We string and repair power lines in hill country, and helicopters are too dear for moving crossarms, tools and cable drums up to the masts. I'd like us to build our own heavy-lift hydraulic multirotor drone, since our fitters already live with hydraulics. It has to carry 200 kg on a release hook under its belly and stay up for an hour with that on a full tank. On a 30 °C day at 500 m it should still have total thrust of 1.2 times its full weight. It must also start on a frosty morning.

Our landing pads are 6.5 m square, and the turning rotors have to stay inside that. The shed doors are 3.6 m wide. Two people should get it ready for the shed without tools and without loose parts to lose. Leave 500 mm of free height under the hook so that somebody can reach in with a sling. Aim for 350 kg empty and dry. All our field kit is 12 V. Pump and motors should sit on standard ISO or SAE flanges. And someone standing clear of the rotors must be able to stop it even if every computer on board has hung.

We'd make 60 a year for our own crews and sister companies, at no more than €250,000 each to build. Our works is what you'd expect of a firm that builds its own plant: printers, lathes, mills, saws, welding, sheet metal and a paint booth. Around us are suppliers for castings, forgings, extrusions, plastic and rubber mouldings, pressings, gears, heat treatment, plating and circuit boards.

The designer's answer:

**What 200 kg on the hook asks**

The parts add up to about 402 kg. With 22 kg of hoses and fluids, 50 kg of fuel and the load, take-off mass is 674 kg, or 674 × 9.81 / 4 = 1,653 N for each of four rotors. That is what I size for, although the brief hopes for a lighter machine.

Three cases matter: an hour's hover, a climb on a hot day, and a hard landing. The arms are sized for 2,870 N each, above anything a rotor should give. The frame and legs are sized for 4 g.

**Four rotors inside 6.5 m**

With 200 mm between discs, six rotors in a ring on a 6.5 m pad reach about 20 m² of disc, and four reach 31 m². Less disc means more power for the same lift, and six also need two more motors and arms. Four win.

The largest four would be 3.15 m across at 3.35 m spacing, and their hubs would still span 3.61 m with the blades folded, too wide for the door. I take 2.8 m rotors at 3.0 m spacing: 5.8 m turning and 3.26 m folded.

The pitch is fixed, and the aircraft steers by rotor speed. Variable pitch would answer faster, but puts twelve pitch bearings and four control linkages in the wind.

**Power through oil**

Each rotor pushes air down at √(1,653 / (2 × 1.225 × 6.16)) = 10.5 m/s, which is 17.3 kW ideal and about 25 kW with a figure of merit of 0.7. Four of them through an oil circuit of 82% take 121 kW, and the alternator 2 kW. At 1.2 times the weight on the hot day this becomes 172 kW, an estimated 4 kW of it for the alternator with every fan on. The engine gives 140 kW continuously and 224 kW for a minute.

One pump has four separately metered outlets. A single pressure line with throttle valves would turn every difference between rotors into heat. Each outlet gives 32 cm³ × 2,700 rpm = 86 l/min, which less 5% leakage turns a 50 cm³ motor at 1,640 rpm. Blade tips then run at 240 m/s.

The motors drive the hubs directly. At 350 bar one gives 50 × 350 × 0.91 / 20π = 253 N m, and at 400 bar 289 N m. A hover needs about 178 N m at 1,325 rpm, and full speed at sea level 273 N m. A smaller, faster motor would need a gearbox at each arm's tip. The motor's own tapered roller bearings carry the thrust; its maker must still confirm their life under that and the hub's moment. Its flange is ISO 7653-D and the pump's is a four-bolt SAE C, with a C-C shaft.

**A rotor head that folds by hand**

Blades that come off would be loose parts, so they fold. Each rotor has three blades on pivots 100 mm from the shaft. One points at the body, and the other two swing 113° to lie beside it. A disc spring gives the friction that holds them, and pads stop them at both ends.

At full speed a 2 kg blade with its mass centred near 0.5 m pulls 2 × 172² × 0.5 ≈ 30 kN. On a bush of 30 × 30 mm that is 33 MPa on average, against a liner good for 300 MPa. The bush also bears the moment that holds the blade at its 4.5° cone. The pressure this puts on its ends, and fatigue in blade root and jaws, must be worked out before release.

Left- and right-turning blades have the same outline at the root. Without a key any of them would go into any hub, either way up, and then push the wrong way or lift badly. So a 4 mm pin in each jaw runs in a groove round the blade's root, 9 mm below the root's middle on clockwise rotors and 3 mm above it on the others. A wrong or upturned blade has its groove at least 4 mm off. The pin then holds it 3 mm short of its place, and the pivot bolt can't enter. The groove takes 5% of the metal beside the bush. All hubs are milled alike with both rows of holes, and the pins are pressed into one row.

Hubs and blades are milled from 7075. Carbon blades would be lighter, but laminating is not among our trades, and moulds and proof of every bonded root would press on the price.

**Arms that also house the hoses**

A plain tube of 120 × 3 mm would be strong enough and lighter. But over 1.64 m it bends 32 mm under 2,870 N. Instead, each arm is a tapered shell of two 1.5 mm 5052 pressings, welded along roof and keel and stiffened by bonded ribs. Its smallest section, 178 × 207 mm, is already more than three times as stiff as the tube. Its natural frequency has still to be worked out, to keep clear of the rotor's 22 to 27 Hz. A 73 mm duct passes the two DN16 hoses, the drain hose and the sensor cable with their ends on.

**Three nodes for each arm**

A cube-shaped frame offers an arm only one upright edge. I turn the upper square by 45° over the lower one. Each arm then hangs on two upper nodes and one lower node in one plane. Lift pulls at the lower node with 2,870 × 1,640 / 518 = 9.1 kN, and the hub's moment in fast flight, an estimated 500 N m, adds 1 kN. A dowel between two M10 bolts takes that pull.

Tubes and nodes are 6061. The frame is welded and then brought back to T6, because the welds would otherwise stay soft. Two 50 × 50 × 6 mm beams tie left legs to right legs.

The legs are 50 × 2 mm tube in 42CrMo4, tempered to 40 HRC and bonded in the lower nodes. At 4 g I estimate 930 MPa against a yield of 1,150 MPa. They hold the hook's underside 604 mm up.

**Getting the heat out**

At 140 kW the coolant takes an estimated 77 kW and the oil 33 kW. A cooler with its fan takes about 300 W for each kelvin. With two radiators, a hover's 68 kW would put the coolant 113 K over a 30 °C day, which boils it under its 1.4 bar cap. So there are three radiators and two oil coolers. At 140 kW the coolant then reaches 30 + 77 / 0.9 = 116 °C, which the engine's maker has yet to allow. Four fill the frame's sloping sides, and the fifth sits in the root of the rear right arm. A 7 bar valve lets cold, thick oil bypass filter and coolers.

**Fuel, 12 V and the stop**

At an estimated 100 l/h at full power, a loaded hover burns 123 / 224 × 100 = 55 l/h. The tank holds 68 litres. Baffles and a 3 litre collector keep the pumps wet when the aircraft banks.

The alternator gives 180 A against 170 A with everything on, but a hot one gives less, so a larger one may be needed. The main contactor's coil runs through a separate radio receiver's relay and a button under the belly. Either cuts ignition, fuel pumps and pump solenoids without software. The receiver is bought with a paired hand transmitter, which comes with every aircraft and is held by somebody clear of the rotors.

**Sixty a year**

The 240 arms justify press tools for two skins. Covers, trays and most brackets are flat laser-cut sheet, some with a bend or two. Nodes, hubs and the manifold are milled, since castings would need patterns and inspection for small numbers. The cowl is drawn in 0.8 mm sheet and the bulkheads are 0.6 mm, to save mass. Engine, pump, motors, coolers, hook and most controllers are bought.

**Building and servicing**

The frame is welded, heat-treated, drilled and coated first. Then come legs, hook, tank, engine deck and trays. Engine, coupling and pump are joined on a bench and lowered in. Four coolers and their panels follow, then arms, motors, the fifth cooler and hoses. The oil circuit is flushed and the cowl fitted before blades go on.

In service the cowl lifts off after eight screws, once the filler and drain hoses and two antenna leads are undone. Each vent panel comes off without disturbing the cooler behind it.

**Check against the brief**

- 200 kg on the hook: to be tested; by calculation a hover takes 123 of 140 kW, and on the hot day 121 / √0.896 + 4 = 132 kW. Parachute and stronger legs add to that, so it must be worked out again with their mass and that of all hoses, cables and fluids.
- One hour loaded: 68 / 55 = 1.2 h estimated; to be tested.
- Thrust of 1.2 times weight at 500 m and 30 °C: 1,653 × (1,640 / 1,325)² × 0.896 = 2,270 N a rotor, or 1.37, for up to a minute; to be tested.
- Frosty start: bypass fitted; to be tested.
- 6.5 m pad: met, 5.8 m.
- 3.6 m door, no tools, no loose parts: met, 3.26 m. Moving it on its skids takes a trolley, which is not part of this design yet and has to be added.
- 500 mm under the hook: met, 604 mm.
- 350 kg empty and dry: missed, about 402 kg before hoses. Metal blades and shell arms are part of that. I know no cheap way to save 52 kg and the hoses' weight: can you accept this mass, and what the changes below add to it?
- 12 V: met for every unit; the alternator's hot output is open.
- Standard flanges: met. The four-outlet pump itself remains a special unit.
- Stop without software: to be tested with all computers hung. The circuit on board does it, and its hand transmitter comes with every aircraft.
- 60 a year at €250,000: not costed; bought units and works hours must be priced before release. Metal blades, flat sheet covers and one motor type serve it.

Weak spots:
- The slender legs allow a touchdown of 1.7 m/s, short of the customary 2 m/s. They need a thicker wall, and skids and frame must be worked out with them for 2 m/s, as stiffer legs pass on more load.
- Peak power lasts a minute, and less after a long climb on a hot day. Is that enough for you? If not, the coolers must grow.
- Losing one rotor loses the aircraft. It needs a parachute that opens without the flight controller, cuts the engine first and keeps its lines clear of the coasting rotors; its mass and least working height have to be worked out, and at any height nobody may be under the flying aircraft or its load.
- The pins match blades to their hub, but a complete rotor head still goes on any arm. Heads and arms need matching arrows, which the model lacks. Whoever changes one must also check that its leading edges face the way the rotor turns.

The model that follows still lacks stronger legs, the parachute and the arrows. Please release nothing for flight until all three are in, the open calculations and makers' confirmations named above are settled, and the stop has passed its test.

design.py (build123d, millimetres) builds the pieces and their assembly, and ends with product, the parts list, where each made piece names the folder of its shop programs. Its other words: bodies: what moves as one, the first standing still; joins: how the copies of a body hold; joints: a tree, each at 0 in the pose drawn; holds_by: the pair that keeps a setting, or hand, or load; stops: copies that meet at the end of a range; cables: drawn only; order: each copy with the way it comes from, and how far; show: about six seconds of the product at work; carries: the load of its use; yearly: how many are made in a year; spec: the ratings, loads, sizes and flows of such a product; drives: what moves each axis; tools: tool points with their payload; balances: it walks, flies, swims or balances. Part 1 of 5:

FILE: design.py
"""The skids lie along x and the nose points to -x. Arm coordinates run out along the arm (x), across it (y) and up from the floor (z)."""

import math
from functools import cache
from itertools import pairwise

from build123d import *


ABOVE, BELOW = (Align.CENTER, Align.CENTER, Align.MIN), (Align.CENTER, Align.CENTER, Align.MAX)
HANDS = (1, -1)
PITCH = {3: 0.5, 4: 0.7, 5: 0.8, 6: 1, 8: 1.25, 10: 1.5, 12: 1.75}
CLEAR = {3: 3.4, 4: 4.5, 5: 5.5, 6: 6.6, 8: 9, 10: 11, 12: 13}
CLINCH = {5: 6.4, 6: 8.7}  # the hole for a self-clinching nut


def sin(angle):
    return math.sin(math.radians(angle))


def cos(angle):
    return math.cos(math.radians(angle))


def tan(angle):
    return math.tan(math.radians(angle))


def seat(point, normal=(0, 0, 1)):
    """A place on a face, with z out of the face."""
    return Location(Plane(Vector(point), z_dir=Vector(normal)))


def grid(xs, ys, z=0):
    return [Pos(x, y, z) for x in xs for y in ys]


def pair(size):
    return (-size, size)


def ring(diameter, count, z=0, start=0):
    return [Rot(0, 0, start + 360 * k / count) * Pos(diameter / 2, 0, z) for k in range(count)]


def each(frames, places):
    return [frame * place for frame in frames for place in places]


def lifted(places, height):
    return [place * Pos(0, 0, height) for place in places]


def behind(places, depth):
    """The same places on the far face of what is so thick."""
    return [place * Pos(0, 0, -depth) * Rot(180, 0, 0) for place in places]


def mirrored(half):
    """A whole outline from its half on the side of +y."""
    return [*half, *((x, -y) for x, y in reversed(half) if y)]


def holes(places, d, depth, point=False):
    """Holes down from each place; a blind one ends in the drill's point."""
    with Locations(*places):
        Cylinder(d / 2, depth, align=BELOW, mode=Mode.SUBTRACT)
    if point:
        with Locations(*behind(places, depth)):
            Cone(d / 2, 0, d / 2 / tan(59), align=ABOVE, mode=Mode.SUBTRACT)


def blind_threads(places, d, depth, pitch=None):
    """Tapped holes, drilled three pitches deeper than the thread."""
    pitch = pitch or PITCH[d]
    holes(places, d, depth)
    holes(places, round(d - pitch, 1), depth + 3 * pitch, point=True)


def bosses(places, d, height):
    with Locations(*places):
        Cylinder(d / 2, height, align=ABOVE)


def threads(places, d, depth, pitch=None, male=False):
    """The threads of a bought unit, down from each place."""
    return [{"male": male, "d": d, "pitch": pitch or PITCH[d], "from": tuple(p.position), "to": tuple((p * Pos(0, 0, -depth)).position)} for p in places]


def nearest(vertices, points):
    return [vertices.sort_by_distance((*point, 0)[:3])[0] for point in points]


def folded(outside, thickness, radius):
    """The section of a bent sheet, from the corners of its outer face; every bend turns left."""
    with BuildSketch() as section:
        with BuildLine():
            FilletPolyline(*outside, radius=radius + thickness)
            offset(amount=thickness, side=Side.LEFT)
        make_face()
    return section.sketch


def between(rows, x):
    """The row at x, on smooth curves that pass through the given rows and never overshoot them."""
    rates = [[(v - u) / (b[0] - a[0]) for u, v in zip(a, b)] for a, b in pairwise(rows)]
    slopes = [rates[0], *([2 * p * q / (p + q) if p * q > 0 else 0 for p, q in zip(a, b)] for a, b in pairwise(rates)), rates[-1]]
    k = max(0, min(sum(row[0] <= x for row in rows) - 1, len(rows) - 2))
    h = rows[k + 1][0] - rows[k][0]
    t = (x - rows[k][0]) / h
    return [(1 + 2 * t) * (1 - t) ** 2 * a + t * (1 - t) ** 2 * h * p + t * t * (3 - 2 * t) * b + t * t * (t - 1) * h * q
            for a, b, p, q in zip(rows[k], rows[k + 1], slopes[k], slopes[k + 1])]


def curves(net):
    """A chain of parabolas: every second point of the net lies on it."""
    return [Edge.make_bezier(*net[k:k + 3]) for k in range(0, len(net) - 1, 2)]


# ---------------------------------------------------------------- Main sizes

ROTOR_SPACING, ROTOR_R = 3000, 1400
LOW, Z_LOW, Z_UP = 340, 712, 1262  # half the lower square; heights of the lower and upper nodes
TRACK, FOOT_X = 1100, 620  # half the track; where a leg meets its skid
UP = 2 * LOW  # the upper square is turned by 45 degrees, so that each arm's three nodes lie in one upright plane
ROOT_R, RISE = LOW * math.sqrt(2), Z_UP - Z_LOW
ARMS = [Rot(0, 0, 45 + 90 * k) for k in range(4)]
SIDES = [Rot(0, 0, 90 * k) for k in range(4)]

# ---------------------------------------------------------------- Arms

SKIN = 1.5
ARM_ROWS = [  # x, crown z, top of the shoulder (y, z), foot of the shoulder (y, z), bulge of the flank, keel (y, z), blend of the shoulder's edges
    (480, 1290, 453, 1280, 515, 1222, 40, 48, 632, 12),
    (660, 1290, 322, 1280, 384, 1222, 40, 48, 749, 12),
    (720, 1290, 278, 1280, 340, 1222, 38, 48, 788, 12),
    (760, 1290, 254, 1280, 315, 1222, 35, 48, 814, 12),
    (900, 1293, 186, 1283, 240, 1229, 24, 54, 892, 14),
    (1100, 1297, 126, 1289, 168, 1245, 12, 64, 981, 15),
    (1300, 1303, 92, 1297, 124, 1265, 5, 74, 1044, 15),
    (1500, 1310, 77, 1306, 101, 1283, 2, 83, 1084, 13),
    (1700, 1316, 71, 1313, 91, 1295, 0, 88, 1105, 11),
    (1800, 1319, 70, 1316, 89, 1298, 0, 89, 1112, 11),
    (2060, 1319, 70, 1316, 89, 1298, 0, 89, 1112, 11)]
ARM_STATIONS = range(ARM_ROWS[0][0], ARM_ROWS[-1][0] + 1, 20)
KEEL_BLEND = 18
ARM_START, KEEL_START, ROOF_START = 530, 584, 590  # where shoulder, keel and roof begin
SCALLOP = [(ARM_START, 1222), (604, 1149), (657, 1028), (659, 915), (626, 828), (594, 766)]  # the flank's root edge
ROOF_EDGE = [(ROOF_START, 320), (ARM_START, 405)]
MOUTH_X, MOUTH_SLANT = 1948, 22  # the open tip, at its lower lip
TIP_HALF, TIP_KEEL_Z = ARM_ROWS[-1][4], ARM_ROWS[-1][8]
TIP_SCREWS = [(1972, 1243), (1951, 1200)]
RIB_T, RIB_R, RIB_FLANGE, GLUE_GAP = 1.5, 3, 20, 0.15
RIB_X, RIB_CLIMB = (745, 1120, 1500), 0.045  # the ribs slide in from the root, climbing with the roof, until they wedge
RIB_WINDOWS = [[(0, -170, 210), (150, -10, 160)], [(0, -112, 104), (74, 52, 44), (0, 72, 36)], [(36, -68, 40), (0, 78, 50)]]  # y, height and diameter
HOSE_Z, DUCT_D, DUCT_WALL, DUCT_SPAN = 1190, 75, 1, (540, 1800)  # made-up hoses are drawn through the duct with their ends on
GROMMET_D, GROMMET_LIP, GROMMET_SQUEEZE = 70, 4, 0.4
HOSE_LANES = {"pressure": (-14, -8, 24), "return": (14, -8, 24), "drain": (0, 12, 12), "sensor": (0, 26, 6)}  # y, height and diameter


def arm_net(x):
    """The control points of half a section, from the seam in the roof round to the seam in the keel."""
    _, crown, top_y, top_z, foot_y, foot_z, bulge, keel_y, keel_z, blend = between(ARM_ROWS, x)
    ridge, roof, top, foot, keel, seam = (Vector(x, y, z) for y, z in ((0, crown), (top_y / 2, crown), (top_y, top_z), (foot_y, foot_z), (keel_y, keel_z), (0, keel_z)))
    flank = (foot + keel) / 2 + (foot - keel).normalized().cross(Vector(1, 0, 0)) * 2 * bulge

    def corner(before, point, after, size):
        return [point + (before - point).normalized() * size, point, point + (after - point).normalized() * size]

    return [ridge, roof, *corner(roof, top, foot, blend), (top + foot) / 2, *corner(top, foot, flank, blend), flank,
            *corner(flank, keel, seam, KEEL_BLEND), (keel + seam) / 2, seam]


def arm_curves(x, depth=0, sag=0):
    """Half a section, so deep under the outer face, measured square to the skin; roof and shoulder may sag."""
    net, ahead = arm_net(x), arm_net(x + 1)
    normals = [(b - a).normalized().cross(Vector(1, 0, 0)) for a, b in pairwise(net)]
    points = []
    for point, onward, before, after in zip(net, ahead, [normals[0], *normals], [*normals, normals[-1]]):
        inward = (before + after).normalized()
        points.append(point + inward * depth * math.hypot(1, (onward - point).dot(inward)) / inward.dot(before))
    return curves([point - Vector(0, 0, sag * (k < 8)) for k, point in enumerate(points)])


def arm_section(x, depth, inner=None):
    outer = arm_curves(x, depth)
    if inner is None:
        return Wire([*outer, Edge.make_line(outer[-1] @ 1, outer[0] @ 0)])
    lining = arm_curves(x, inner)
    return Wire([*outer, Edge.make_line(outer[-1] @ 1, lining[-1] @ 1), *lining[::-1], Edge.make_line(lining[0] @ 0, outer[0] @ 0)])


@cache
def arm_body(depth, inner=None):
    """Half the arm: a solid under the one depth, or a shell between the two."""
    return Solid.make_loft([arm_section(x, depth, inner) for x in ARM_STATIONS])


def shoulder_plane(hand):
    """The flat of the shoulder at the root: the fitting's nose is its origin, and x runs along the shoulder."""
    top, foot, onward = (Vector(row[0], hand * row[k], row[k + 1]) for row, k in ((ARM_ROWS[0], 2), (ARM_ROWS[0], 4), (ARM_ROWS[1], 2)))
    plane = Plane((top + foot) / 2, x_dir=onward - top, z_dir=(onward - top).cross(foot - top) * hand)
    return plane.shift_origin(plane.from_local_coords((FITTING_START, 0, 0)))


FITTING_START, FITTING_L, FITTING_W, FITTING_BASE = 40, 125, 52, 5
FITTING_NOSE_W, FITTING_NOSE_L, FITTING_FLARE, FITTING_WALL = 26, 12, 30, 4
FITTING_H, FITTING_HEEL, FITTING_FLAT, FITTING_BOLT_Z = 28, 8, 20, 18
FITTING_SCREWS = grid((64, 102), (0,))
FITTING_BOLT = seat((FITTING_NOSE_L, 0, FITTING_BOLT_Z), (1, 0, 0))
BACKING = (78, 44, 8)
BACKING_AT = Pos(84, 0, -SKIN - BACKING[2])
SHOULDERS = [Location(shoulder_plane(hand)) for hand in HANDS]
KEEL_WAY = Vector(ARM_ROWS[1][0] - ARM_ROWS[0][0], 0, ARM_ROWS[1][8] - ARM_ROWS[0][8]).normalized()
KEEL = Plane((ROOF_START, 0, between(ARM_ROWS, ROOF_START)[8]), x_dir=KEEL_WAY, z_dir=Vector(0, 1, 0).cross(KEEL_WAY))  # z points out of the skin
KEEL_SCREWS = each([Location(KEEL)], grid((24, 84, 140), pair(15)))
TIP_SEATS = [seat((x, hand * TIP_HALF, z), (0, hand, 0)) for hand in HANDS for x, z in TIP_SCREWS]


@cache
def make_arm_skin_left():
    shell = arm_body(0, SKIN)
    low, high, back = ARM_ROWS[0][8] - 20, ARM_ROWS[-1][1] + 20, ARM_ROWS[0][0] - 20
    with BuildPart() as skin:
        add(shell)
        with BuildSketch(Plane.XZ):
            with BuildLine():
                Spline(*SCALLOP)
                Polyline(SCALLOP[-1], (KEEL_START, 715), (KEEL_START, low), (back, low), (back, high), (ARM_START, high), SCALLOP[0])
            make_face()
            Polygon(*((MOUTH_X + (z - TIP_KEEL_Z) * tan(MOUTH_SLANT), z) for z in (high, TIP_KEEL_Z - 20)), (2100, TIP_KEEL_Z - 20), (2100, high), align=None)
        extrude(amount=UP, both=True, mode=Mode.SUBTRACT)
        with BuildSketch(Plane.XY.offset(Z_UP)):
            Polygon((back, -10), (ROOF_START, -10), *ROOF_EDGE, (back, ROOF_EDGE[1][1] + 99), align=None)
        extrude(amount=high - Z_UP, mode=Mode.SUBTRACT)
        holes(lifted(SKIN_HOLES, 1), CLEAR[8], SKIN + 2)
    return skin.part


SKIN_HOLES = [place for place in each(SHOULDERS, FITTING_SCREWS) + KEEL_SCREWS + TIP_SEATS if place.position.Y > 0]


@cache
def make_arm_skin_right():
    return mirror(make_arm_skin_left(), Plane.XZ)


def rib_outline(x, gap, sag=0):
    """The inside of the arm at x, drawn flat: y across, and height above the hoses' way."""
    half = [Plane.YZ.offset(x).shift_origin((x, 0, HOSE_Z)).to_local_coords(edge) for edge in arm_curves(x, SKIN + gap, sag)]
    return Face(Wire(half + [edge.mirror(Plane.YZ) for edge in reversed(half)]))


@cache
def rib_body(k, depth):
    """What lies so deep inside a rib's outer face; the web's inner face is z = 0, and the flange points to the arm's root."""
    web, rim = RIB_T - depth, RIB_T - RIB_FLANGE
    sections = [rib_outline(RIB_X[k] + z, GLUE_GAP + depth, RIB_CLIMB * (z - rim)).moved(Pos(0, 0, z)) for z in (rim, web)]
    with BuildPart() as body:
        loft(sections, ruled=True)
        fillet(body.faces().sort_by(Axis.Z)[-1].edges(), RIB_R + RIB_T - depth)
    return body.part


def rib(k, nuts=()):
    outer, inner = rib_body(k, 0), rib_body(k, RIB_T)
    with BuildPart() as pressing:
        add(outer)
        add(inner, mode=Mode.SUBTRACT)
        for y, z, d in [(0, 0, DUCT_D + 2 * GLUE_GAP), *RIB_WINDOWS[k]]:
            holes(grid({-y, y}, (z,), RIB_T), d, RIB_T)
        if nuts:
            holes(nuts, CLINCH[6], RIB_T)
    return pressing.part


RIB_NUTS = grid(pair(14), (840 - HOSE_Z,), RIB_T)  # for the keel lug's upstand


@cache
def make_root_rib():
    return rib(0, RIB_NUTS)


@cache
def make_middle_rib():
    return rib(1)


@cache
def make_outer_rib():
    return rib(2)


@cache
def make_hose_duct():
    return make_ring(DUCT_D - 2 * DUCT_WALL, DUCT_D, DUCT_SPAN[1] - DUCT_SPAN[0])


@cache
def make_grommet():
    """A split rubber plug that closes round the laid hoses; turned over, it changes pressure and return about."""
    with BuildPart() as grommet:
        Cylinder(GROMMET_D / 2 + GROMMET_SQUEEZE, BULKHEAD_T)
        bosses([Pos(0, 0, BULKHEAD_T / 2), Pos(0, 0, -BULKHEAD_T / 2 - GROMMET_LIP)], GROMMET_D + 2 * GROMMET_LIP, GROMMET_LIP)
        for y, z, d in HOSE_LANES.values():
            holes([Pos(y, z, 10)], d + 1, 20)
    return grommet.part


@cache
def make_shoulder_fitting():
    """A bathtub fitting: two screws and glue hold it to the skin, and a bolt through its nose draws it to the node."""
    nose, half = FITTING_NOSE_W / 2, FITTING_W / 2
    with BuildPart() as fitting:
        with BuildSketch() as plan:
            Polygon(*mirrored([(FITTING_L, half), (FITTING_FLARE, half), (0, nose)]), align=None)
            fillet(plan.vertices().group_by(Axis.X)[1], 40)
            fillet(plan.vertices().group_by(Axis.X)[-1], 5)
        extrude(amount=FITTING_H)
        with BuildSketch(Plane.XY.offset(FITTING_BASE)) as tub:
            Polygon(*mirrored([(FITTING_L - FITTING_WALL, half - FITTING_WALL), (FITTING_FLARE + 4, half - FITTING_WALL), (FITTING_NOSE_L, nose)]), align=None)
            fillet(tub.vertices().group_by(Axis.X)[1], 36)
            fillet(tub.vertices().group_by(Axis.X)[0] + tub.vertices().group_by(Axis.X)[-1], 4.5)
        extrude(amount=FITTING_H, mode=Mode.SUBTRACT)
        with BuildSketch(Plane.XZ):
            Polygon((FITTING_FLAT, FITTING_H), (FITTING_L, FITTING_HEEL), (FITTING_L, FITTING_H), align=None)
        extrude(amount=FITTING_W, both=True, mode=Mode.SUBTRACT)
        holes(lifted(FITTING_SCREWS, FITTING_BASE), CLEAR[8], FITTING_BASE)
        holes([FITTING_BOLT], CLEAR[10], FITTING_NOSE_L)
    return fitting.part


@cache
def make_backing_plate():
    with BuildPart() as plate:
        with BuildSketch():
            RectangleRounded(*BACKING[:2], 8)
        extrude(amount=BACKING[2])
        holes([Pos(place.position.X - BACKING_AT.position.X, 0, BACKING[2]) for place in FITTING_SCREWS], 8, BACKING[2])
    return plate.part


LOW_TOP, LOW_FLOOR = 32, -24  # the lower node's faces
KEEL_PIN_X, KEEL_BOLT_PITCH, KEEL_PIN = 49, 28, (8, 30)  # a dowel between the two bolts takes the keel's pull
LUG_W, LUG_T, LUG_TOE, LUG_L, LUG_DEPTH, LUG_THREAD, UPSTAND_T = 52, 18, 25, 152, 24, 17, 14
LUG_AT = Pos(ROOT_R + KEEL_PIN_X, 0, Z_LOW + LOW_TOP)
LUG_SCREWS = each([LUG_AT.inverse()], lifted(KEEL_SCREWS, -SKIN))
LUG_BOLTS = grid(pair(KEEL_BOLT_PITCH / 2), (0,), LUG_T)
UPSTAND_SCREWS = [LUG_AT.inverse() * seat((RIB_X[0] - UPSTAND_T, nut.position.X, HOSE_Z + nut.position.Y), (-1, 0, 0)) for nut in RIB_NUTS]


@cache
def make_keel_lug():
    """A beam from the top of the lower node to the root rib; the keel is glued and screwed along its sole."""
    toe, heel, back = (KEEL.from_local_coords((s, 0, -SKIN - depth)) - LUG_AT.position for s, depth in ((0, 0), (LUG_L, 0), (0, LUG_DEPTH)))
    slope, upstand = KEEL_WAY.Z / KEEL_WAY.X, UPSTAND_SCREWS[0].position
    throat, knee = (toe.X + toe.Z * slope, 0), (back.X + (LUG_T - back.Z) / slope, LUG_T)
    step, nook, rib_x = (heel.X, heel.Z + 6), (upstand.X, back.Z + (upstand.X - back.X) * slope), upstand.X + UPSTAND_T
    with BuildPart() as lug:
        with BuildSketch(Plane.XZ) as side:
            Polygon((-LUG_TOE, 0), throat, (toe.X, toe.Z), (heel.X, heel.Z), step, (rib_x, upstand.Z - 22), (rib_x, upstand.Z + 10), (upstand.X, upstand.Z + 10),
                    nook, knee, (-LUG_TOE, LUG_T), align=None)
            fillet(nearest(side.vertices(), [throat, step, knee, nook]), 10.5)
        extrude(amount=LUG_W / 2, both=True)
        holes(LUG_BOLTS, CLEAR[10], LUG_T)
        holes([Pos(0, 0, LUG_T)], KEEL_PIN[0], LUG_T)
        holes(UPSTAND_SCREWS, CLEAR[6], UPSTAND_T)
        blind_threads(LUG_SCREWS, 8, LUG_THREAD)
    return lug.part


# The tip bracket, a weldment: plate, bridge, two cheeks with their bosses, shelf and rib. The heat treater brings it back to T6,
# as its neck bears the hub's moment on top of the thrust
ROTOR_X, FLANGE_Z, CANT = ROTOR_SPACING / math.sqrt(2), 1304, 2  # the motor's flange; the shaft leans outward
MOTOR_AT = Pos(ROTOR_X, 0, FLANGE_Z) * Rot(0, CANT, 0)
MOTOR_PILOT, MOTOR_SQUARE = 80, 80  # ISO 7653-D
MOTOR_BOLTS = grid(pair(MOTOR_SQUARE / 2), pair(MOTOR_SQUARE / 2))
PLATE_T, PLATE_BACK, PLATE_FRONT, PLATE_HALF, PLATE_NOSE = 10, -84, 56, 68, 55
CHEEK_T, CHEEK_NOSE, CHEEK_NOSE_Z, CHEEK_LOW, CHEEK_TOP = 10, 42, (-5, 8), 1126, 1311  # the nose is measured from the motor's flange
CHEEK_LIP, CHEEK_THROAT, CHEEK_THROAT_R = MOUTH_X + 16, (2016, 1256), 60
CHEEK_Y = PLATE_HALF - CHEEK_T
CHEEK_BACK, CHEEK_HEEL, CHEEK_WINDOW = 1850, (1930, 1186), [(1862, 1194), (1914, 1155), (1948, 1286), (1862, 1286)]
BRIDGE_T, BRIDGE_L, BRIDGE_NOTCH = 4, 100, 46
SHELF_X, SHELF_L, SHELF_Z, SHELF_T = 1930, 42, 1142, 6
TIP_RIB_T, BOSS_D, BOSS_PILOT = 6, 22, 14
BOSS_L = TIP_HALF - SKIN - CHEEK_Y - CHEEK_T
CHEEK_AT = Pos(CHEEK_BACK, 0, CHEEK_LOW)


@cache
def make_motor_plate():
    """Its tail lies between the cheeks, whose noses meet its shoulders."""
    with BuildPart() as plate:
        with BuildSketch() as plan:
            Polygon(*mirrored([(PLATE_FRONT, PLATE_NOSE), (CHEEK_NOSE, PLATE_HALF), (CHEEK_NOSE, CHEEK_Y), (PLATE_BACK, CHEEK_Y)]), align=None)
            fillet(plan.vertices().group_by(Axis.X)[-1], 5)
        extrude(amount=PLATE_T)
        holes([Pos(0, 0, PLATE_T)], MOTOR_PILOT, PLATE_T)
        holes(lifted(MOTOR_BOLTS, PLATE_T), CLEAR[12], PLATE_T)
        chamfer(plate.edges().filter_by(lambda e: e.geom_type == GeomType.CIRCLE and e.radius == MOTOR_PILOT / 2).sort_by(Axis.Z)[0], 0.5)
    return plate.part


@cache
def make_cheek():
    """One unbroken beam from the rib to the motor's front; the rib and the two screws are the couple that holds it."""
    nose = [(p.X, p.Z) for p in ((MOTOR_AT * Pos(CHEEK_NOSE, 0, z)).position for z in CHEEK_NOSE_Z)]
    edge = [(CHEEK_BACK, CHEEK_HEEL[1]), (CHEEK_HEEL[0], CHEEK_LOW), (CHEEK_LIP, CHEEK_LOW), CHEEK_THROAT, *nose, (CHEEK_BACK, CHEEK_TOP)]
    outline, window = ([(x - CHEEK_BACK, z - CHEEK_LOW) for x, z in points] for points in (edge, CHEEK_WINDOW))
    with BuildPart() as cheek:
        with BuildSketch() as side:
            Polygon(*outline, align=None)
            fillet(nearest(side.vertices(), outline[3:4]), CHEEK_THROAT_R)
            with BuildSketch(mode=Mode.SUBTRACT) as opening:
                Polygon(*window, align=None)
                fillet(opening.vertices(), 16)
        extrude(amount=CHEEK_T)
        holes([Pos(x - CHEEK_BACK, z - CHEEK_LOW, CHEEK_T) for x, z in TIP_SCREWS], BOSS_PILOT + 0.3, CHEEK_T)
    return cheek.part


@cache
def make_cheek_boss():
    with BuildPart() as boss:
        Cylinder(BOSS_D / 2, BOSS_L, align=BELOW)
        Cylinder(BOSS_PILOT / 2, BOSS_L + CHEEK_T - 1, align=BELOW)
        holes([Pos()], 8, BOSS_L + CHEEK_T)
    return boss.part


@cache
def make_bridge():
    """Carries the motor plate on over the neck, so that the welds run out where the cheeks are deep."""
    with BuildPart() as bridge:
        with BuildSketch():
            Rectangle(BRIDGE_L, 2 * CHEEK_Y, align=(Align.MAX, Align.CENTER))
            with Locations((-BRIDGE_L, 0)):
                Circle(BRIDGE_NOTCH, mode=Mode.SUBTRACT)
        extrude(amount=BRIDGE_T)
    return bridge.part


@cache
def make_shelf():
    with BuildPart() as shelf:
        Box(SHELF_L, 2 * CHEEK_Y, SHELF_T, align=(Align.MIN, Align.CENTER, Align.MIN))
    return shelf.part


@cache
def make_tip_rib():
    """The thin skins spring to its outline as it is pushed in."""
    outline = rib_outline(CHEEK_BACK, 0.1)
    with BuildPart() as plate:
        with BuildSketch():
            add(outline)
            with Locations((0, 23)):
                RectangleRounded(2 * CHEEK_Y - 12, 150, 16, mode=Mode.SUBTRACT)
        extrude(amount=TIP_RIB_T)
    return plate.part


def across(x):
    """A plate that stands across the arm at x, about the hoses' way."""
    return Location(Plane((x, 0, HOSE_Z), x_dir=(0, 1, 0), z_dir=(1, 0, 0)))


# ---------------------------------------------------------------- Rotors

SPLINE, SHAFT_TIP = (8, 32, 36, 6), 34.9  # teeth, root, tip and width of the hub to ISO 14 8 x 32 x 36; the shaft's tips clear it
SHOULDER_Z, SPLINE_L, MOTOR_FLANGE_T = 14, 55, 14
SLEEVE_D, SLEEVE_PLAY, DRIVE_D, DRIVE_T, HUB_Z, HUB_T, HUB_PCD = 48, 0.1, 92, 10, 44, 52, 72
PIVOT_R, CONE, FOLD = 100, 4.5, 113
JAW_R, JAW_START, WAIST, WAIST_R = 28, 60, 68, 360
JAW_RECESS, RECESS_Z, HUB_BLEND = [(84, 22), (50, 37)], HUB_T - 2, 3
# The bush bears the blade's pull, and the moment that holds it at its cone
PIVOT_D, PIVOT_L, JOURNAL_D, BUSH_D, PILOT_D = 12, 72, 30, 36, 25
BUSH_GRIP = 0.04  # the bush's outside is p7, and its seat in the blade is reamed to H7
THRUST_D, LOWER_THRUST_D, THRUST_T = 42, 47, 1
SPRING, SPRING_FREE, SPRING_SQUEEZE = (25.4, 50, 1.25), 2.85, 0.85  # DIN 2093 C 50: 1.1 to 1.55 kN over the stack's tolerance of 0.4 each way
SPRING_H = SPRING_FREE - SPRING_SQUEEZE
ROOT_W, ROOT_T, ROOT_L = 60, 30, 90
JAW_SLOT = ROOT_T + 2 * THRUST_T + SPRING_H
PIVOT_SLEEVE = (PIVOT_D + 0.1, JOURNAL_D - 0.04, JAW_SLOT - 0.04)  # bore, outside and length
SLEEVE_PILOT = (PILOT_D - 0.06, SPRING_H + THRUST_T + 0.6)  # the step at its top, for upper washer and spring
FLARE_R, FLARE = SPRING[1] / 2 + 0.3, 30  # the jaws' lead-in starts outside the spring
PAD, PAD_X = (20, 20, 3), 42  # a blade's root meets a pad at each end of its swing
CLAMP_WASHER, LOCK_WASHER = (CLEAR[12], 44, 12), (13, 19.5, 2)
BLADE_L = ROTOR_R - PIVOT_R
BLADE_ROWS = [  # x from the pivot, chord, pitch, thickness, leading edge ahead of the axis, share of the aerofoil in the section
    (ROOT_L, ROOT_W, 0, ROOT_T, ROOT_W / 2, 0), (ROOT_L + 5, ROOT_W, 0, ROOT_T, ROOT_W / 2, 0), (170, 88, 11, 16, 33, 0.75), (250, 112, 16, 11, 35, 1),
    (400, 108, 15.5, 10, 33, 1), (700, 88, 12, 7.5, 26, 1), (1000, 66, 9.5, 5.5, 20, 1), (1220, 48, 8, 3.8, 15, 1), (BLADE_L, 30, 8, 2.6, 4, 1)]
BLADE_STATIONS = [ROOT_L + (BLADE_L - ROOT_L) * (k / 40) ** 1.2 for k in range(41)]
ROOT_NET = [(0, 0), (0.002, 0.2), (0.005, 0.39), (0.007, 0.5), (0.055, 0.5), (0.5, 0.5), (0.945, 0.5), (0.993, 0.5), (0.995, 0.39), (0.998, 0.2), (1, 0)]
FOIL_NET = [(0, 0), (0.001, 0.14), (0.025, 0.26), (0.08, 0.5), (0.22, 0.5), (0.38, 0.5), (0.6, 0.29), (0.8, 0.11), (0.985, 0.06), (0.999, 0.05), (1, 0)]  # the thin tail keeps the mass forward
CAMBER = 0.02
AZIMUTHS = (180, 60, -60)
HUB_BOLTS = ring(HUB_PCD, 6, start=30)
BALANCE_X, BALANCE_DEPTH, BALANCE_SCREW = 72, 36, (12, 20)  # a set screw of 10 to 35 mm in each root brings the three blades to one moment
TRIM_SCREWS, TRIM_DEPTH, TRIM_WASHER = ring(108, 3, HUB_T), 18, (6.4, 18, 1.6)  # up to five washers under each trim the whole rotor
JAWS = [Rot(0, 0, azimuth) * Pos(PIVOT_R, 0, HUB_T / 2 + (PIVOT_R - JAW_START) * tan(CONE)) * Rot(0, -CONE, 0) for azimuth in AZIMUTHS]
FOLDS = (0, FOLD, -FOLD)
JAW_FACE, STOP_R = HUB_T / 2 * cos(CONE), ROOT_W / 2 + PAD[2]
STOPS = [jaw * Rot(0, 0, hand * (FOLD - 90)) * seat((-STOP_R, 0, 0), (1, 0, 0)) for jaw in JAWS for hand in HANDS]  # the web's flats
PADS = [jaw * Rot(0, 0, hand * (FOLD - 90)) * Location(Plane((-STOP_R, hand * PAD_X, 0), x_dir=(0, 1, 0), z_dir=(1, 0, 0))) for jaw in JAWS for hand in HANDS]
# A pin in each jaw lets in only the blade whose groove lies at its height, and only the right way up
KEY_PIN, KEY_TIP, KEY_Z = (4, 20), 27, {1: 3, -1: -9}  # the tip's distance from the pivot; heights from the root's middle, by the rotor's spin
KEY_GROOVE = (26.3, 16, 5)  # radius of its floor round the pivot, radius of the disc cutter, and width
KEY_SEATS = {hand: [jaw * seat((-KEY_TIP, 0, z + THRUST_T - (JAW_SLOT - ROOT_T) / 2), (1, 0, 0)) for jaw in JAWS] for hand, z in KEY_Z.items()}


def spline_outline(play, tip=SPLINE[2]):
    teeth, root, _, width = SPLINE
    with BuildSketch() as outline:
        with PolarLocations(tip / 2, teeth):
            Rectangle(tip / 2, width + play)
        Circle(tip / 2, mode=Mode.INTERSECT)
        Circle((root + play) / 2)
    return outline.sketch


MOTOR_BODY = [  # x, z, bend, depth, width, corner
    (0, -MOTOR_FLANGE_T, 0, 80, 82, 38), (0, -28, 0, 82, 86, 38), (-3, -46, 10, 100, 104, 40), (-11, -76, 24, 118, 106, 40), (-31, -114, 36, 122, 104, 38), (-62, -152, 40, 102, 96, 30)]
MOTOR_END = Pos(MOTOR_BODY[-1][0], 0, MOTOR_BODY[-1][1]) * Rot(0, MOTOR_BODY[-1][2], 0)
MOTOR_SEAM = (6, 9)  # the bead where the casting's halves meet
MOTOR_GUSSET, MOTOR_PLUG, MOTOR_PAD = (28, 40), seat((27, 0, -146), (cos(36), 0, -sin(36))), Pos(0, 0, -173) * Rot(0, 140, 0)  # on the seam: a web under the flange, a plug, the rating plate
MOTOR_PORTS = {port: (seat((x, y, z), (-1, 0, 0)), d) for port, x, y, z, d in (("A", -122, -24, -138, 38), ("B", -122, 24, -138, 38), ("drain", -96, 0, -88, 26), ("sensor", -84, 0, -58, 20))}
SPIN = (-1, 1, -1, 1)  # seen from above, a rotor turns anticlockwise (1) with pressure on port A, and clockwise with pressure on port B
NUT_PLATE_T, NUT_PLATE_X, NUT_PLATE_HALF, NUT_PLATE_R = 12, (-58, -29), 52, 47


@cache
def make_motor():
    """A bent-axis piston motor; its two tapered roller bearings carry the rotor."""
    rows = [between([(k, *row) for k, row in enumerate(MOTOR_BODY)], step / 3)[1:] for step in range(3 * len(MOTOR_BODY) - 2)]
    bodies = [Solid.make_loft([(Pos(x, 0, z) * Rot(0, bend, 0) * RectangleRounded(depth + extra, narrow or width, 4 if narrow else corner)).wire()
                               for x, z, bend, depth, width, corner in rows]) for extra, narrow in ((0, None), MOTOR_SEAM)]
    with BuildPart() as motor:
        add(bodies)
        with BuildSketch(Plane(MOTOR_END).offset(-1)):
            RectangleRounded(98, 92, 28)
        extrude(amount=-16, taper=12)
        with Locations(MOTOR_END):
            Cylinder(38, 4)
        bosses(each([MOTOR_END * Rot(180, 0, 0)], grid((30,), pair(26), 8)), 15, 16)
        bosses(each([MOTOR_END * Rot(180, 0, 0)], grid((-22,), pair(26), 8)), 38, 24)  # the plugged axial ports
        with BuildSketch():
            RectangleRounded(102, 102, 11)
        extrude(amount=-MOTOR_FLANGE_T)
        Cylinder((MOTOR_PILOT - 0.05) / 2, PLATE_T, align=ABOVE)
        with BuildSketch(Plane.YZ.offset(MOTOR_SQUARE / 2 - 4)):
            Polygon(*((y, -MOTOR_FLANGE_T) for y in pair(MOTOR_GUSSET[0] / 2)), (0, -MOTOR_FLANGE_T - MOTOR_GUSSET[1]), align=None)
        extrude(amount=14)
        bosses(behind([MOTOR_PLUG], 0), 22, 14)
        with BuildSketch(Plane(MOTOR_PLUG)):
            RegularPolygon(4, 6, major_radius=False)
        extrude(amount=-4, mode=Mode.SUBTRACT)
        with Locations(MOTOR_PAD):
            Box(22, 46, 16, align=BELOW)
        for port, d in MOTOR_PORTS.values():
            bosses(behind([port], 0), d, 50)
        holes(MOTOR_BOLTS, CLEAR[12], MOTOR_FLANGE_T)
        holes(lifted(MOTOR_BOLTS, -MOTOR_FLANGE_T), 23, 20)
        holes([Pos(0, 0, PLATE_T)], 40.1, 60)
    return motor.part


@cache
def make_nut_plate():
    """Lies under the motor's flange and takes the two inboard bolts, where no spanner reaches."""
    with BuildPart() as plate:
        with BuildSketch() as plan:
            Polygon(*mirrored([(x, NUT_PLATE_HALF) for x in NUT_PLATE_X[::-1]]), align=None)
            Circle(NUT_PLATE_R, mode=Mode.SUBTRACT)
            fillet(plan.vertices(), 3)
        extrude(amount=NUT_PLATE_T)
        holes(lifted(MOTOR_BOLTS[:2], NUT_PLATE_T), 12, NUT_PLATE_T)
    return plate.part


@cache
def make_motor_shaft():
    teeth = spline_outline(-0.05, SHAFT_TIP)
    with BuildPart() as shaft:
        with Locations((0, 0, SHOULDER_Z)):
            Cylinder(20, SHOULDER_Z - PLATE_T + 59.95, align=BELOW)
        with BuildSketch(Plane.XY.offset(SHOULDER_Z)):
            add(teeth)
        extrude(amount=SPLINE_L)
        holes([Pos(0, 0, SHOULDER_Z + SPLINE_L)], 12, 30)
    return shaft.part


SLEEVE_TOP = SHOULDER_Z + SPLINE_L + 1


@cache
def make_drive_flange():
    teeth = spline_outline(0)
    with BuildPart() as flange:
        with Locations((0, 0, SHOULDER_Z)):
            Cylinder((SLEEVE_D - SLEEVE_PLAY) / 2, SLEEVE_TOP - SHOULDER_Z, align=ABOVE)
        with Locations((0, 0, HUB_Z)):
            Cylinder(DRIVE_D / 2, DRIVE_T, align=BELOW)
        chamfer(flange.edges().filter_by(GeomType.CIRCLE).group_by(Axis.Z)[-1], 1)
        with BuildSketch():
            add(teeth)
        extrude(amount=SLEEVE_TOP, mode=Mode.SUBTRACT)
        holes(lifted(HUB_BOLTS, HUB_Z), 8.4, DRIVE_T)
    return flange.part


@cache
def make_shaft_washer():
    """Carries the shaft screw's preload across the spline's bore, so that the drive flange stays on the shaft's shoulder under the hub's moment."""
    return make_ring(*CLAMP_WASHER)


def hub_plan():
    centre = Vector(WAIST + WAIST_R, 0).rotate(Axis.Z, 60)
    jaw_r = (centre - Vector(PIVOT_R, 0)).length - WAIST_R
    touch = Vector(PIVOT_R, 0) + (centre - Vector(PIVOT_R, 0)).normalized() * jaw_r
    twin = Vector(touch.X, -touch.Y)
    with BuildSketch() as plan:
        with BuildLine():
            for turn in AZIMUTHS:
                ThreePointArc(*(p.rotate(Axis.Z, turn) for p in (twin, Vector(PIVOT_R + jaw_r, 0), touch)))
                ThreePointArc(touch.rotate(Axis.Z, turn), Vector(WAIST, 0).rotate(Axis.Z, turn + 60), twin.rotate(Axis.Z, turn + 120))
        make_face()
    return plan.sketch


@cache
def make_hub():
    """Three coned jaws round a web, whose six flats carry the pads that stop the blades."""
    plan, reach = hub_plan(), PIVOT_R + 2 * JAW_R
    rise = (reach - JAW_START) * tan(CONE)
    with BuildPart() as hub:
        extrude(plan, amount=HUB_T + rise, dir=(0, 0, 1))
        for turn in AZIMUTHS:
            with BuildSketch(Plane.XZ.rotated((0, 0, turn))) as cones:
                Polygon((0, 0), (0, -rise), (reach, -rise), (reach, rise), (JAW_START, 0), align=None)
                Polygon((0, HUB_T), (JAW_START, HUB_T), (reach, HUB_T + rise), (0, HUB_T + rise), align=None)
                fillet(nearest(cones.vertices(), [(JAW_START, 0), (JAW_START, HUB_T)]), 20)
            extrude(amount=JAW_START, both=True, mode=Mode.SUBTRACT)
        fillet(hub.edges().filter_by(GeomType.LINE, reverse=True), HUB_BLEND)
        for k, stop in enumerate(STOPS):
            up, out = Plane(JAWS[k // 2]).z_dir, Plane(stop).z_dir
            with BuildSketch(Plane(stop.position, x_dir=out, z_dir=out.cross(up))):
                Polygon(*mirrored([(PIVOT_R, JAW_SLOT / 2 + (PIVOT_R - STOP_R - FLARE_R) * tan(FLARE)), (STOP_R + FLARE_R, JAW_SLOT / 2), (0, JAW_SLOT / 2)]), align=None)
            extrude(amount=reach, both=True, mode=Mode.SUBTRACT)
        with BuildSketch(Plane.XY.offset(RECESS_Z)) as recesses:
            for turn in AZIMUTHS:
                Polygon(*mirrored(JAW_RECESS), rotation=turn, align=None)
            fillet(recesses.vertices(), 5.5)
        extrude(amount=HUB_T, mode=Mode.SUBTRACT)
        holes([Pos(0, 0, HUB_T)], SLEEVE_D, HUB_T)
        holes(lifted(HUB_BOLTS, HUB_T), 8.4, HUB_T)
        blind_threads(TRIM_SCREWS, 6, TRIM_DEPTH)
        holes([place for places in KEY_SEATS.values() for place in places], *KEY_PIN, point=True)
        holes(lifted(JAWS, HUB_T), PIVOT_D, 2 * HUB_T)
    return hub.part


def blade_nets(x, hand):
    """The control points of the upper and the lower face at x, from the leading to the trailing edge."""
    _, chord, pitch, thickness, lead, foil = between(BLADE_ROWS, x)
    shape = [(u + (s - u) * foil, v + (t - v) * foil) for (u, v), (s, t) in zip(ROOT_NET, FOIL_NET)]
    return [[Vector(x, hand * (lead - u * chord) * cos(pitch), (lead - u * chord) * sin(pitch) + side * v * thickness + 4 * foil * CAMBER * chord * u * (1 - u))
             for u, v in shape] for side in (1, -1)]


def blade_section(x, hand):
    upper, lower = blade_nets(x, hand)
    return Face(Wire(curves(upper) + curves(lower[::-1])))


def blade_root():
    section = blade_section(ROOT_L, 1).moved(Pos(-ROOT_L, 0, 0))
    half = section.split(Plane.XZ, keep=Keep.BOTTOM)
    with BuildPart() as root:
        extrude(section, amount=ROOT_L, dir=(1, 0, 0))
        revolve(half, Axis.Z, 180)
    return root.part


def balance_hole(hand):
    """In the root's trailing edge."""
    return seat((BALANCE_X, -hand * ROOT_W / 2, 0), (0, -hand, 0))


def key_groove():
    """Runs round the root's edge as far as the blade folds, with the ends that a disc cutter leaves."""
    floor, cutter, _ = KEY_GROOVE
    x, y = -(floor + cutter) * cos(FOLD), (floor + cutter) * sin(FOLD)
    with BuildSketch() as groove:
        with BuildLine():
            CenterArc((0, 0), floor, 180 - FOLD, 2 * FOLD)
            near = CenterArc((x, -y), cutter, 0, FOLD)
            far = CenterArc((x, y), cutter, 360 - FOLD, FOLD)
            Polyline(far @ 1, (-y, y), (-y, -y), near @ 0)
        make_face()
    return groove.sketch


def blade(hand):
    sections, root, groove = [blade_section(x, hand) for x in BLADE_STATIONS], blade_root(), key_groove()
    with BuildPart() as body:
        loft(sections)
        add(root)
        holes([Pos(0, 0, ROOT_T / 2)], BUSH_D, ROOT_T)
        blind_threads([balance_hole(hand)], BALANCE_SCREW[0], BALANCE_DEPTH)
        extrude(Pos(0, 0, KEY_Z[hand]) * groove, amount=KEY_GROOVE[2] / 2, both=True, mode=Mode.SUBTRACT)
    return body.part


@cache
def make_blade_ccw():
    return blade(1)


@cache
def make_blade_cw():
    return blade(-1)


@cache
def make_disc_spring():
    """As squeezed; it is piloted on the sleeve, and its rim bears on the upper jaw."""
    bore, outside, thickness = SPRING
    with BuildPart() as spring:
        with BuildSketch(Plane.XZ):
            Polygon((bore / 2, 0), (outside / 2, SPRING_H - thickness), (outside / 2, SPRING_H), (bore / 2, thickness), align=None)
        revolve()
    return spring.part

@cache
def make_pivot_sleeve():
    """The blade turns on it, and the bolt clamps it between the jaws, so that the nut's torque never reaches the spring."""
    bore, outside, length = PIVOT_SLEEVE
    pilot, step = SLEEVE_PILOT
    with BuildPart() as sleeve:
        Cylinder(pilot / 2, length)
        bosses([Pos(0, 0, -length / 2)], outside, length - step)
        fillet(sleeve.edges().filter_by(GeomType.CIRCLE).group_by(Axis.Z)[1].sort_by(SortBy.RADIUS)[0], 0.8)
        holes([Pos(0, 0, length / 2)], bore, length)
        rims = sleeve.edges().filter_by(GeomType.CIRCLE).group_by(Axis.Z)
        chamfer(rims[0] + rims[-1], 0.3)
    return sleeve.part


@cache
def make_stop_pad():
    with BuildPart() as pad:
        Box(*PAD, align=ABOVE)
    return pad.part


@cache
def make_pivot_bolt():
    """A close-tolerance bolt with a low head; only its end is threaded."""
    with BuildPart() as bolt:
        Cylinder(11, 5, align=ABOVE)
        chamfer(bolt.edges().sort_by(Axis.Z)[-1], 1.5)
        Cylinder((PIVOT_D - 0.04) / 2, PIVOT_L, align=BELOW)
        with Locations((0, 0, -2 * JAW_FACE + 1)):
            Cylinder(PIVOT_D / 2, PIVOT_L - 2 * JAW_FACE + 1, align=BELOW)
        with BuildSketch(Plane.XY.offset(5)):
            RegularPolygon(4, 6, major_radius=False)
        extrude(amount=-4, mode=Mode.SUBTRACT)
    return bolt.part


# ---------------------------------------------------------------- Centre frame

# The welded 6061 frame goes out to a heat treater, who brings it back to T6; frame and legs then bear 4 g, a touchdown at 1.7 m/s on sliding skids
TUBE_D, TUBE_WALL, DIAGONAL_WALL, NODE_FACE = 38.1, 3.2, 4.8, 48  # the tubes end so far from the middle of a node
TUBE_R = TUBE_D / 2
BEAM, BEAM_WALL, BEAM_X = 50, 6, 325  # square tubes across the front and rear of the lower square
BEAM_TOP = Z_LOW - TUBE_R + BEAM
DIAGONAL_L, DIAGONAL_SLOPE = math.hypot(ROOT_R, RISE), math.degrees(math.atan2(RISE, ROOT_R))
PANEL_H, PANEL_LEAN = math.hypot(LOW, RISE), math.degrees(math.atan2(LOW, RISE))
PANEL_NORMAL, PANEL_WAY = Vector(cos(PANEL_LEAN), 0, -sin(PANEL_LEAN)), Vector(sin(PANEL_LEAN), 0, cos(PANEL_LEAN))
PANEL_T, PANEL_LAP, PANEL_STATIONS, PANEL_TIP_Y, BULKHEAD_STATIONS = 1, 9, (0.12, 0.32, 0.52, 0.72), 592, (0.2, 0.5, 0.8)
BULKHEAD_T, BELLY_T, BELLY_SCREW = 0.6, 1, 180
VENT_PITCH, VENT_MARGIN, VENT_SPAN, VENT_LAND = 25, 45, (62, 500), 17  # the land stays whole round each screw
VENT_MIDDLE, VENT_SIZES = Vector(0, 205), [(125, 20), (165, 18), (205, 15), (245, 13), (999, 11)]  # the vents shrink with their distance from the field's middle
UP_TOP, UP_FLOOR, UP_BACK, UP_SIDE, UP_TIP, UP_BEAK, COWL_BOLT_X = 25, -89, -52, 22.5, 36, -8, -22
LOW_HALF, LOW_NOSE, LOW_NOSE_HALF, LOW_HEEL, LOW_BACK, LOW_FRONT = 58, 78, 35, 33, 62, 76
LEG_D, LEG_WALL, LEG_PIN = 50, 2, 30  # tempered to 40 HRC, a leg yields at 1150 MPa, and has 930 at 4 g
LEG_TOP, SOCKET_L = -12, 85  # the leg is bonded in its socket, which begins behind the node's middle
SKID_D, SKID_WALL = 45, 1.5  # steel of 36 HRC: a touchdown at 1.7 m/s on one tip gives 660 MPa
GEAR_L = math.hypot(TRACK - LOW, Z_LOW - SKID_D / 2)
GEAR = Plane((0, LOW, Z_LOW), x_dir=(1, 0, 0), z_dir=(0, Z_LOW - SKID_D / 2, TRACK - LOW))  # legs, brace and skid of one side lie in it; y runs downhill
SPLAY = math.degrees(math.atan2(FOOT_X - LOW, GEAR_L))
LEG_AT = Pos(LOW, 0, 0) * Rot(0, 0, -SPLAY)
LOW_NODE_AT, UP_NODE_AT = Pos(ROOT_R, 0, Z_LOW), Pos(UP, 0, Z_UP)
SOCKET = (ARMS[0] * LOW_NODE_AT).inverse() * Location(GEAR) * LEG_AT  # in the node: y along the leg
SOCKET_MOUTH, SOCKET_D, HEEL = SOCKET * seat((0, LEG_TOP + SOCKET_L, 0), (0, 1, 0)), LEG_D + 2 * GLUE_GAP, SOCKET * seat((0, LEG_PIN, -LOW_HEEL), (0, 0, -1))
KEEL_DOWEL, COWL_BOLT = Pos(KEEL_PIN_X, 0, LOW_TOP), Pos(COWL_BOLT_X, 0, UP_TOP)
KEEL_BOLTS, KEEL_PIN_DEPTH = each([KEEL_DOWEL], lifted(LUG_BOLTS, -LUG_T)), 15
LEG_SCREW_DEPTH, KEEL_BOLT_DEPTH, NODE_BOLT_DEPTH, M8_DEPTH = 77, 19, 21, 16
BEVEL = Plane(PANEL_NORMAL * TUBE_R, x_dir=PANEL_WAY, z_dir=PANEL_NORMAL)
BEVEL_SCREW, M4_DEPTH = Location(BEVEL) * Pos(PANEL_TIP_Y - PANEL_H, 0, 0), 9
NODE_BOLTS = [UP_NODE_AT.inverse() * arm * shoulder * FITTING_BOLT * Pos(0, 0, -FITTING_NOSE_L) for arm, shoulder in ((ARMS[0], SHOULDERS[1]), (ARMS[3], SHOULDERS[0]))]


@cache
def make_upper_node():
    root2 = math.sqrt(2)
    facet = Plane(NODE_BOLTS[0])

    def facet_y(x):
        return facet.origin.Y - (x - facet.origin.X) * facet.z_dir.X / facet.z_dir.Y

    with BuildPart() as node:
        with BuildSketch(Plane.XY.offset(UP_FLOOR)) as plan:
            Polygon(*mirrored([(UP_SIDE * root2, 0), ((UP_SIDE - NODE_FACE) / root2, (UP_SIDE + NODE_FACE) / root2), (UP_BACK, UP_BACK + NODE_FACE * root2)]), align=None)
            Polygon(*mirrored([(x, facet_y(x)) for x in (UP_TIP, COWL_BOLT_X)]), align=None)
            fillet(nearest(plan.vertices(), [(0, facet_y(0)), (0, -facet_y(0))]), 10.5)
            fillet(plan.vertices().group_by(Axis.X)[-1], 6)
        extrude(amount=UP_TOP - UP_FLOOR)
        with BuildSketch(BEVEL):  # the vent panel's tip lies here
            with Locations((UP_BEAK, 0)):
                Rectangle(200, 200, align=(Align.MAX, Align.CENTER))
        extrude(amount=100, mode=Mode.SUBTRACT)
        blind_threads(NODE_BOLTS, 10, NODE_BOLT_DEPTH)
        blind_threads([COWL_BOLT], 8, M8_DEPTH)
        blind_threads([BEVEL_SCREW], 4, M4_DEPTH)
    return node.part


@cache
def make_lower_node_left():
    way = Plane(SOCKET).y_dir
    nose = Rot(0, 0, math.degrees(math.atan2(way.Y, way.X)))
    front = [(nose * Pos(LOW_NOSE, y, 0)).position for y in pair(LOW_NOSE_HALF)]
    back = [(LOW_HALF - NODE_FACE * math.sqrt(2), LOW_HALF), (-LOW_BACK, NODE_FACE * math.sqrt(2) - LOW_BACK)]
    with BuildPart() as node:
        with BuildSketch(Plane.XY.offset(LOW_FLOOR)):
            Polygon(*mirrored(back), (18, -LOW_HALF), *((p.X, p.Y) for p in front), align=None)
        extrude(amount=LOW_TOP - LOW_FLOOR)
        with BuildPart():  # the chin round the leg's socket
            with Locations(nose * Pos(LOW_NOSE, 0, LOW_FLOOR)):
                Box(LOW_NOSE + NODE_FACE, 2 * LOW_NOSE_HALF, 60, align=(Align.MAX, Align.CENTER, Align.MAX))
            split(bisect_by=Plane(SOCKET).offset(-LOW_HEEL))
        split(bisect_by=Plane(SOCKET_MOUTH), keep=Keep.BOTTOM)
        split(bisect_by=Plane.YZ.offset(LOW_FRONT), keep=Keep.BOTTOM)
        holes([SOCKET_MOUTH], SOCKET_D, SOCKET_L)
        holes([HEEL], 8.4, LOW_HEEL)
        blind_threads([HEEL], 8, LEG_SCREW_DEPTH)
        blind_threads(KEEL_BOLTS, 10, KEEL_BOLT_DEPTH)
        holes([KEEL_DOWEL], KEEL_PIN[0], KEEL_PIN_DEPTH, point=True)
    return node.part


@cache
def make_lower_node_right():
    return mirror(make_lower_node_left(), Plane.XZ)


def on_tube(z, bearing):
    return Rot(0, 0, bearing) * seat((TUBE_R, 0, z), (1, 0, 0))


def frame_tube(start, end, screws, wall=TUBE_WALL):
    """A tube along z between two planes, tapped for panel screws."""
    with BuildPart() as tube:
        with BuildSketch(Plane.XY.offset(start.origin.Z - TUBE_D)):
            Circle(TUBE_R)
            Circle(TUBE_R - wall, mode=Mode.SUBTRACT)
        extrude(amount=end.origin.Z - start.origin.Z + 2 * TUBE_D)
        split(bisect_by=start)
        split(bisect_by=end, keep=Keep.BOTTOM)
        holes(screws, 4, TUBE_R / 2)
    return tube.part


LOWER_TUBE_L, UPPER_TUBE_L = 2 * (LOW - NODE_FACE), 2 * (ROOT_R - NODE_FACE)
LOWER_TUBE_SCREWS, UPPER_TUBE_SCREWS = [on_tube(z, -90) for z in pair(BELLY_SCREW)], [on_tube(0, 0)]
TANK_BOLT_Y = 150
BEAM_SCREWS, BEAM_BOLTS = behind(grid((LOW - BEAM_X,), pair(BELLY_SCREW)), BEAM / 2), grid((0,), pair(TANK_BOLT_Y), BEAM / 2)
DIAGONAL_ENDS = (LOW_TOP / sin(DIAGONAL_SLOPE), DIAGONAL_L - NODE_FACE / cos(DIAGONAL_SLOPE))
PANEL_BEARING = math.degrees(math.acos(cos(PANEL_LEAN) / math.sqrt(2)))  # round a diagonal, from the bulkhead to the vent panel


@cache
def make_lower_tube():
    return frame_tube(*(Plane.XY.offset(z) for z in pair(LOWER_TUBE_L / 2)), LOWER_TUBE_SCREWS)


def box_tube(width, height, wall, length):
    """A rectangular tube along y."""
    with BuildPart() as tube:
        Box(width, length, height)
        Box(width - 2 * wall, length, height - 2 * wall, mode=Mode.SUBTRACT)
    return tube.part


@cache
def make_cross_beam():
    """Ties the left leg's node to the right one's, and so takes the moment of both legs off the diagonals."""
    stock = box_tube(BEAM, BEAM, BEAM_WALL, LOWER_TUBE_L)
    with BuildPart() as beam:
        add(stock)
        holes(BEAM_SCREWS, 4, BEAM_WALL)
        holes(BEAM_BOLTS, CLEAR[6], BEAM)
    return beam.part


@cache
def make_upper_tube():
    return frame_tube(*(Plane.XY.offset(z) for z in pair(UPPER_TUBE_L / 2)), UPPER_TUBE_SCREWS)


def diagonal_screws(hand):
    return [on_tube(station * DIAGONAL_L, bearing) for stations, bearing in ((BULKHEAD_STATIONS, 0), (PANEL_STATIONS, hand * PANEL_BEARING)) for station in stations]


def diagonal(hand):
    start = Plane((0, 0, DIAGONAL_ENDS[0]), z_dir=(0, -hand * cos(DIAGONAL_SLOPE), sin(DIAGONAL_SLOPE)))
    end = Plane((0, 0, DIAGONAL_ENDS[1]), z_dir=(0, hand * sin(DIAGONAL_SLOPE), cos(DIAGONAL_SLOPE)))
    return frame_tube(start, end, diagonal_screws(hand), DIAGONAL_WALL)


@cache
def make_diagonal_left():
    return diagonal(1)


@cache
def make_diagonal_right():
    return diagonal(-1)


PANEL_AT = Location(Plane(Vector(LOW, 0, Z_LOW) + BEVEL.origin, x_dir=(0, 1, 0), z_dir=PANEL_NORMAL))
PANEL_SCREWS = [Pos(0, PANEL_TIP_Y, PANEL_T), *(Pos(hand * LOW * (1 - station), PANEL_H * station, PANEL_T) for hand in HANDS for station in PANEL_STATIONS)]
VENT_COLUMN = VENT_PITCH * sin(60)
COOLER_FEET, COOLER_POSTS = grid((-150, 0, 150), (24,)), grid(pair(4 * VENT_COLUMN), (VENT_SPAN[0] + 11 * VENT_PITCH,))  # where each panel is screwed to the cooler behind it
COOLER_LUG, COOLER_LUG_STATIONS, COOLER_EAR_T = (36, 30, 4), (85, 395), 5  # reach from the tube's axis, width and thickness; heights on the panel
PANEL_EDGE = math.degrees(math.atan2(LOW, PANEL_H))
COOLER_LUGS = [Pos(x * (1 - y / PANEL_H), y, -TUBE_R) * Rot(0, 0, 90 + math.copysign(90 + PANEL_EDGE, x)) for x in pair(LOW) for y in COOLER_LUG_STATIONS]
COOLER_EARS = each(COOLER_LUGS, [Pos(COOLER_LUG[0], 0, COOLER_LUG[2] / 2 + COOLER_EAR_T)])
BULKHEAD_AT = across(ROOT_R + TUBE_R)
BULKHEAD_SCREWS = [Pos(0, Z_UP - HOSE_Z, BULKHEAD_T), *(Pos(hand * ROOT_R * station, Z_LOW + RISE * station - HOSE_Z, BULKHEAD_T) for hand in HANDS for station in BULKHEAD_STATIONS)]
RADIATOR_EARS = [screw for screw in BULKHEAD_SCREWS if screw.position.Y < BULKHEAD_SCREWS[-1].position.Y]  # the four lower screws
BULKHEAD_LIP, BULKHEAD_LIP_Z, BULKHEAD_LIP_R = 98, 1277, 1
BELLY_AT = Pos(0, 0, Z_LOW - TUBE_R) * Rot(180, 0, 0)
BELLY_SCREWS = each(SIDES, grid((LOW,), pair(BELLY_SCREW), BELLY_T))
STOP_BUTTON, RECEIVER, MASTER_SWITCH = Pos(-215, 215, BELLY_T), Pos(-215, -205, BELLY_T), Pos(-185, -284, BELLY_T)
OVERBOARD, OVERBOARD_D = [Pos(x, y, BELLY_T) for x, y in ((-232, -288), (-260, -288), (-260, 288))], 18  # filler drain, tank vent and oil relief
INLET, INLET_R, INLET_PITCH, INLET_COUNT, HOOK_WINDOW = (140, 20), 225, 28, 11, 130  # four rows of slots let the cooling air in
SUMP_XY, SUMP_ACCESS = (-110, 110), 50


@cache
def make_cooler_lug():
    """Four on the diagonals carry each cooler."""
    reach, width, thickness = COOLER_LUG
    with BuildPart() as lug:
        with BuildSketch() as plan:
            Polygon(*mirrored([(reach + 11, 11), (TUBE_R, width / 2)]), align=None)
            fillet(plan.vertices().group_by(Axis.X)[-1], 9)
        extrude(amount=thickness / 2, both=True)
        holes([Pos(reach, 0, thickness / 2)], CLINCH[6], thickness)
    return lug.part
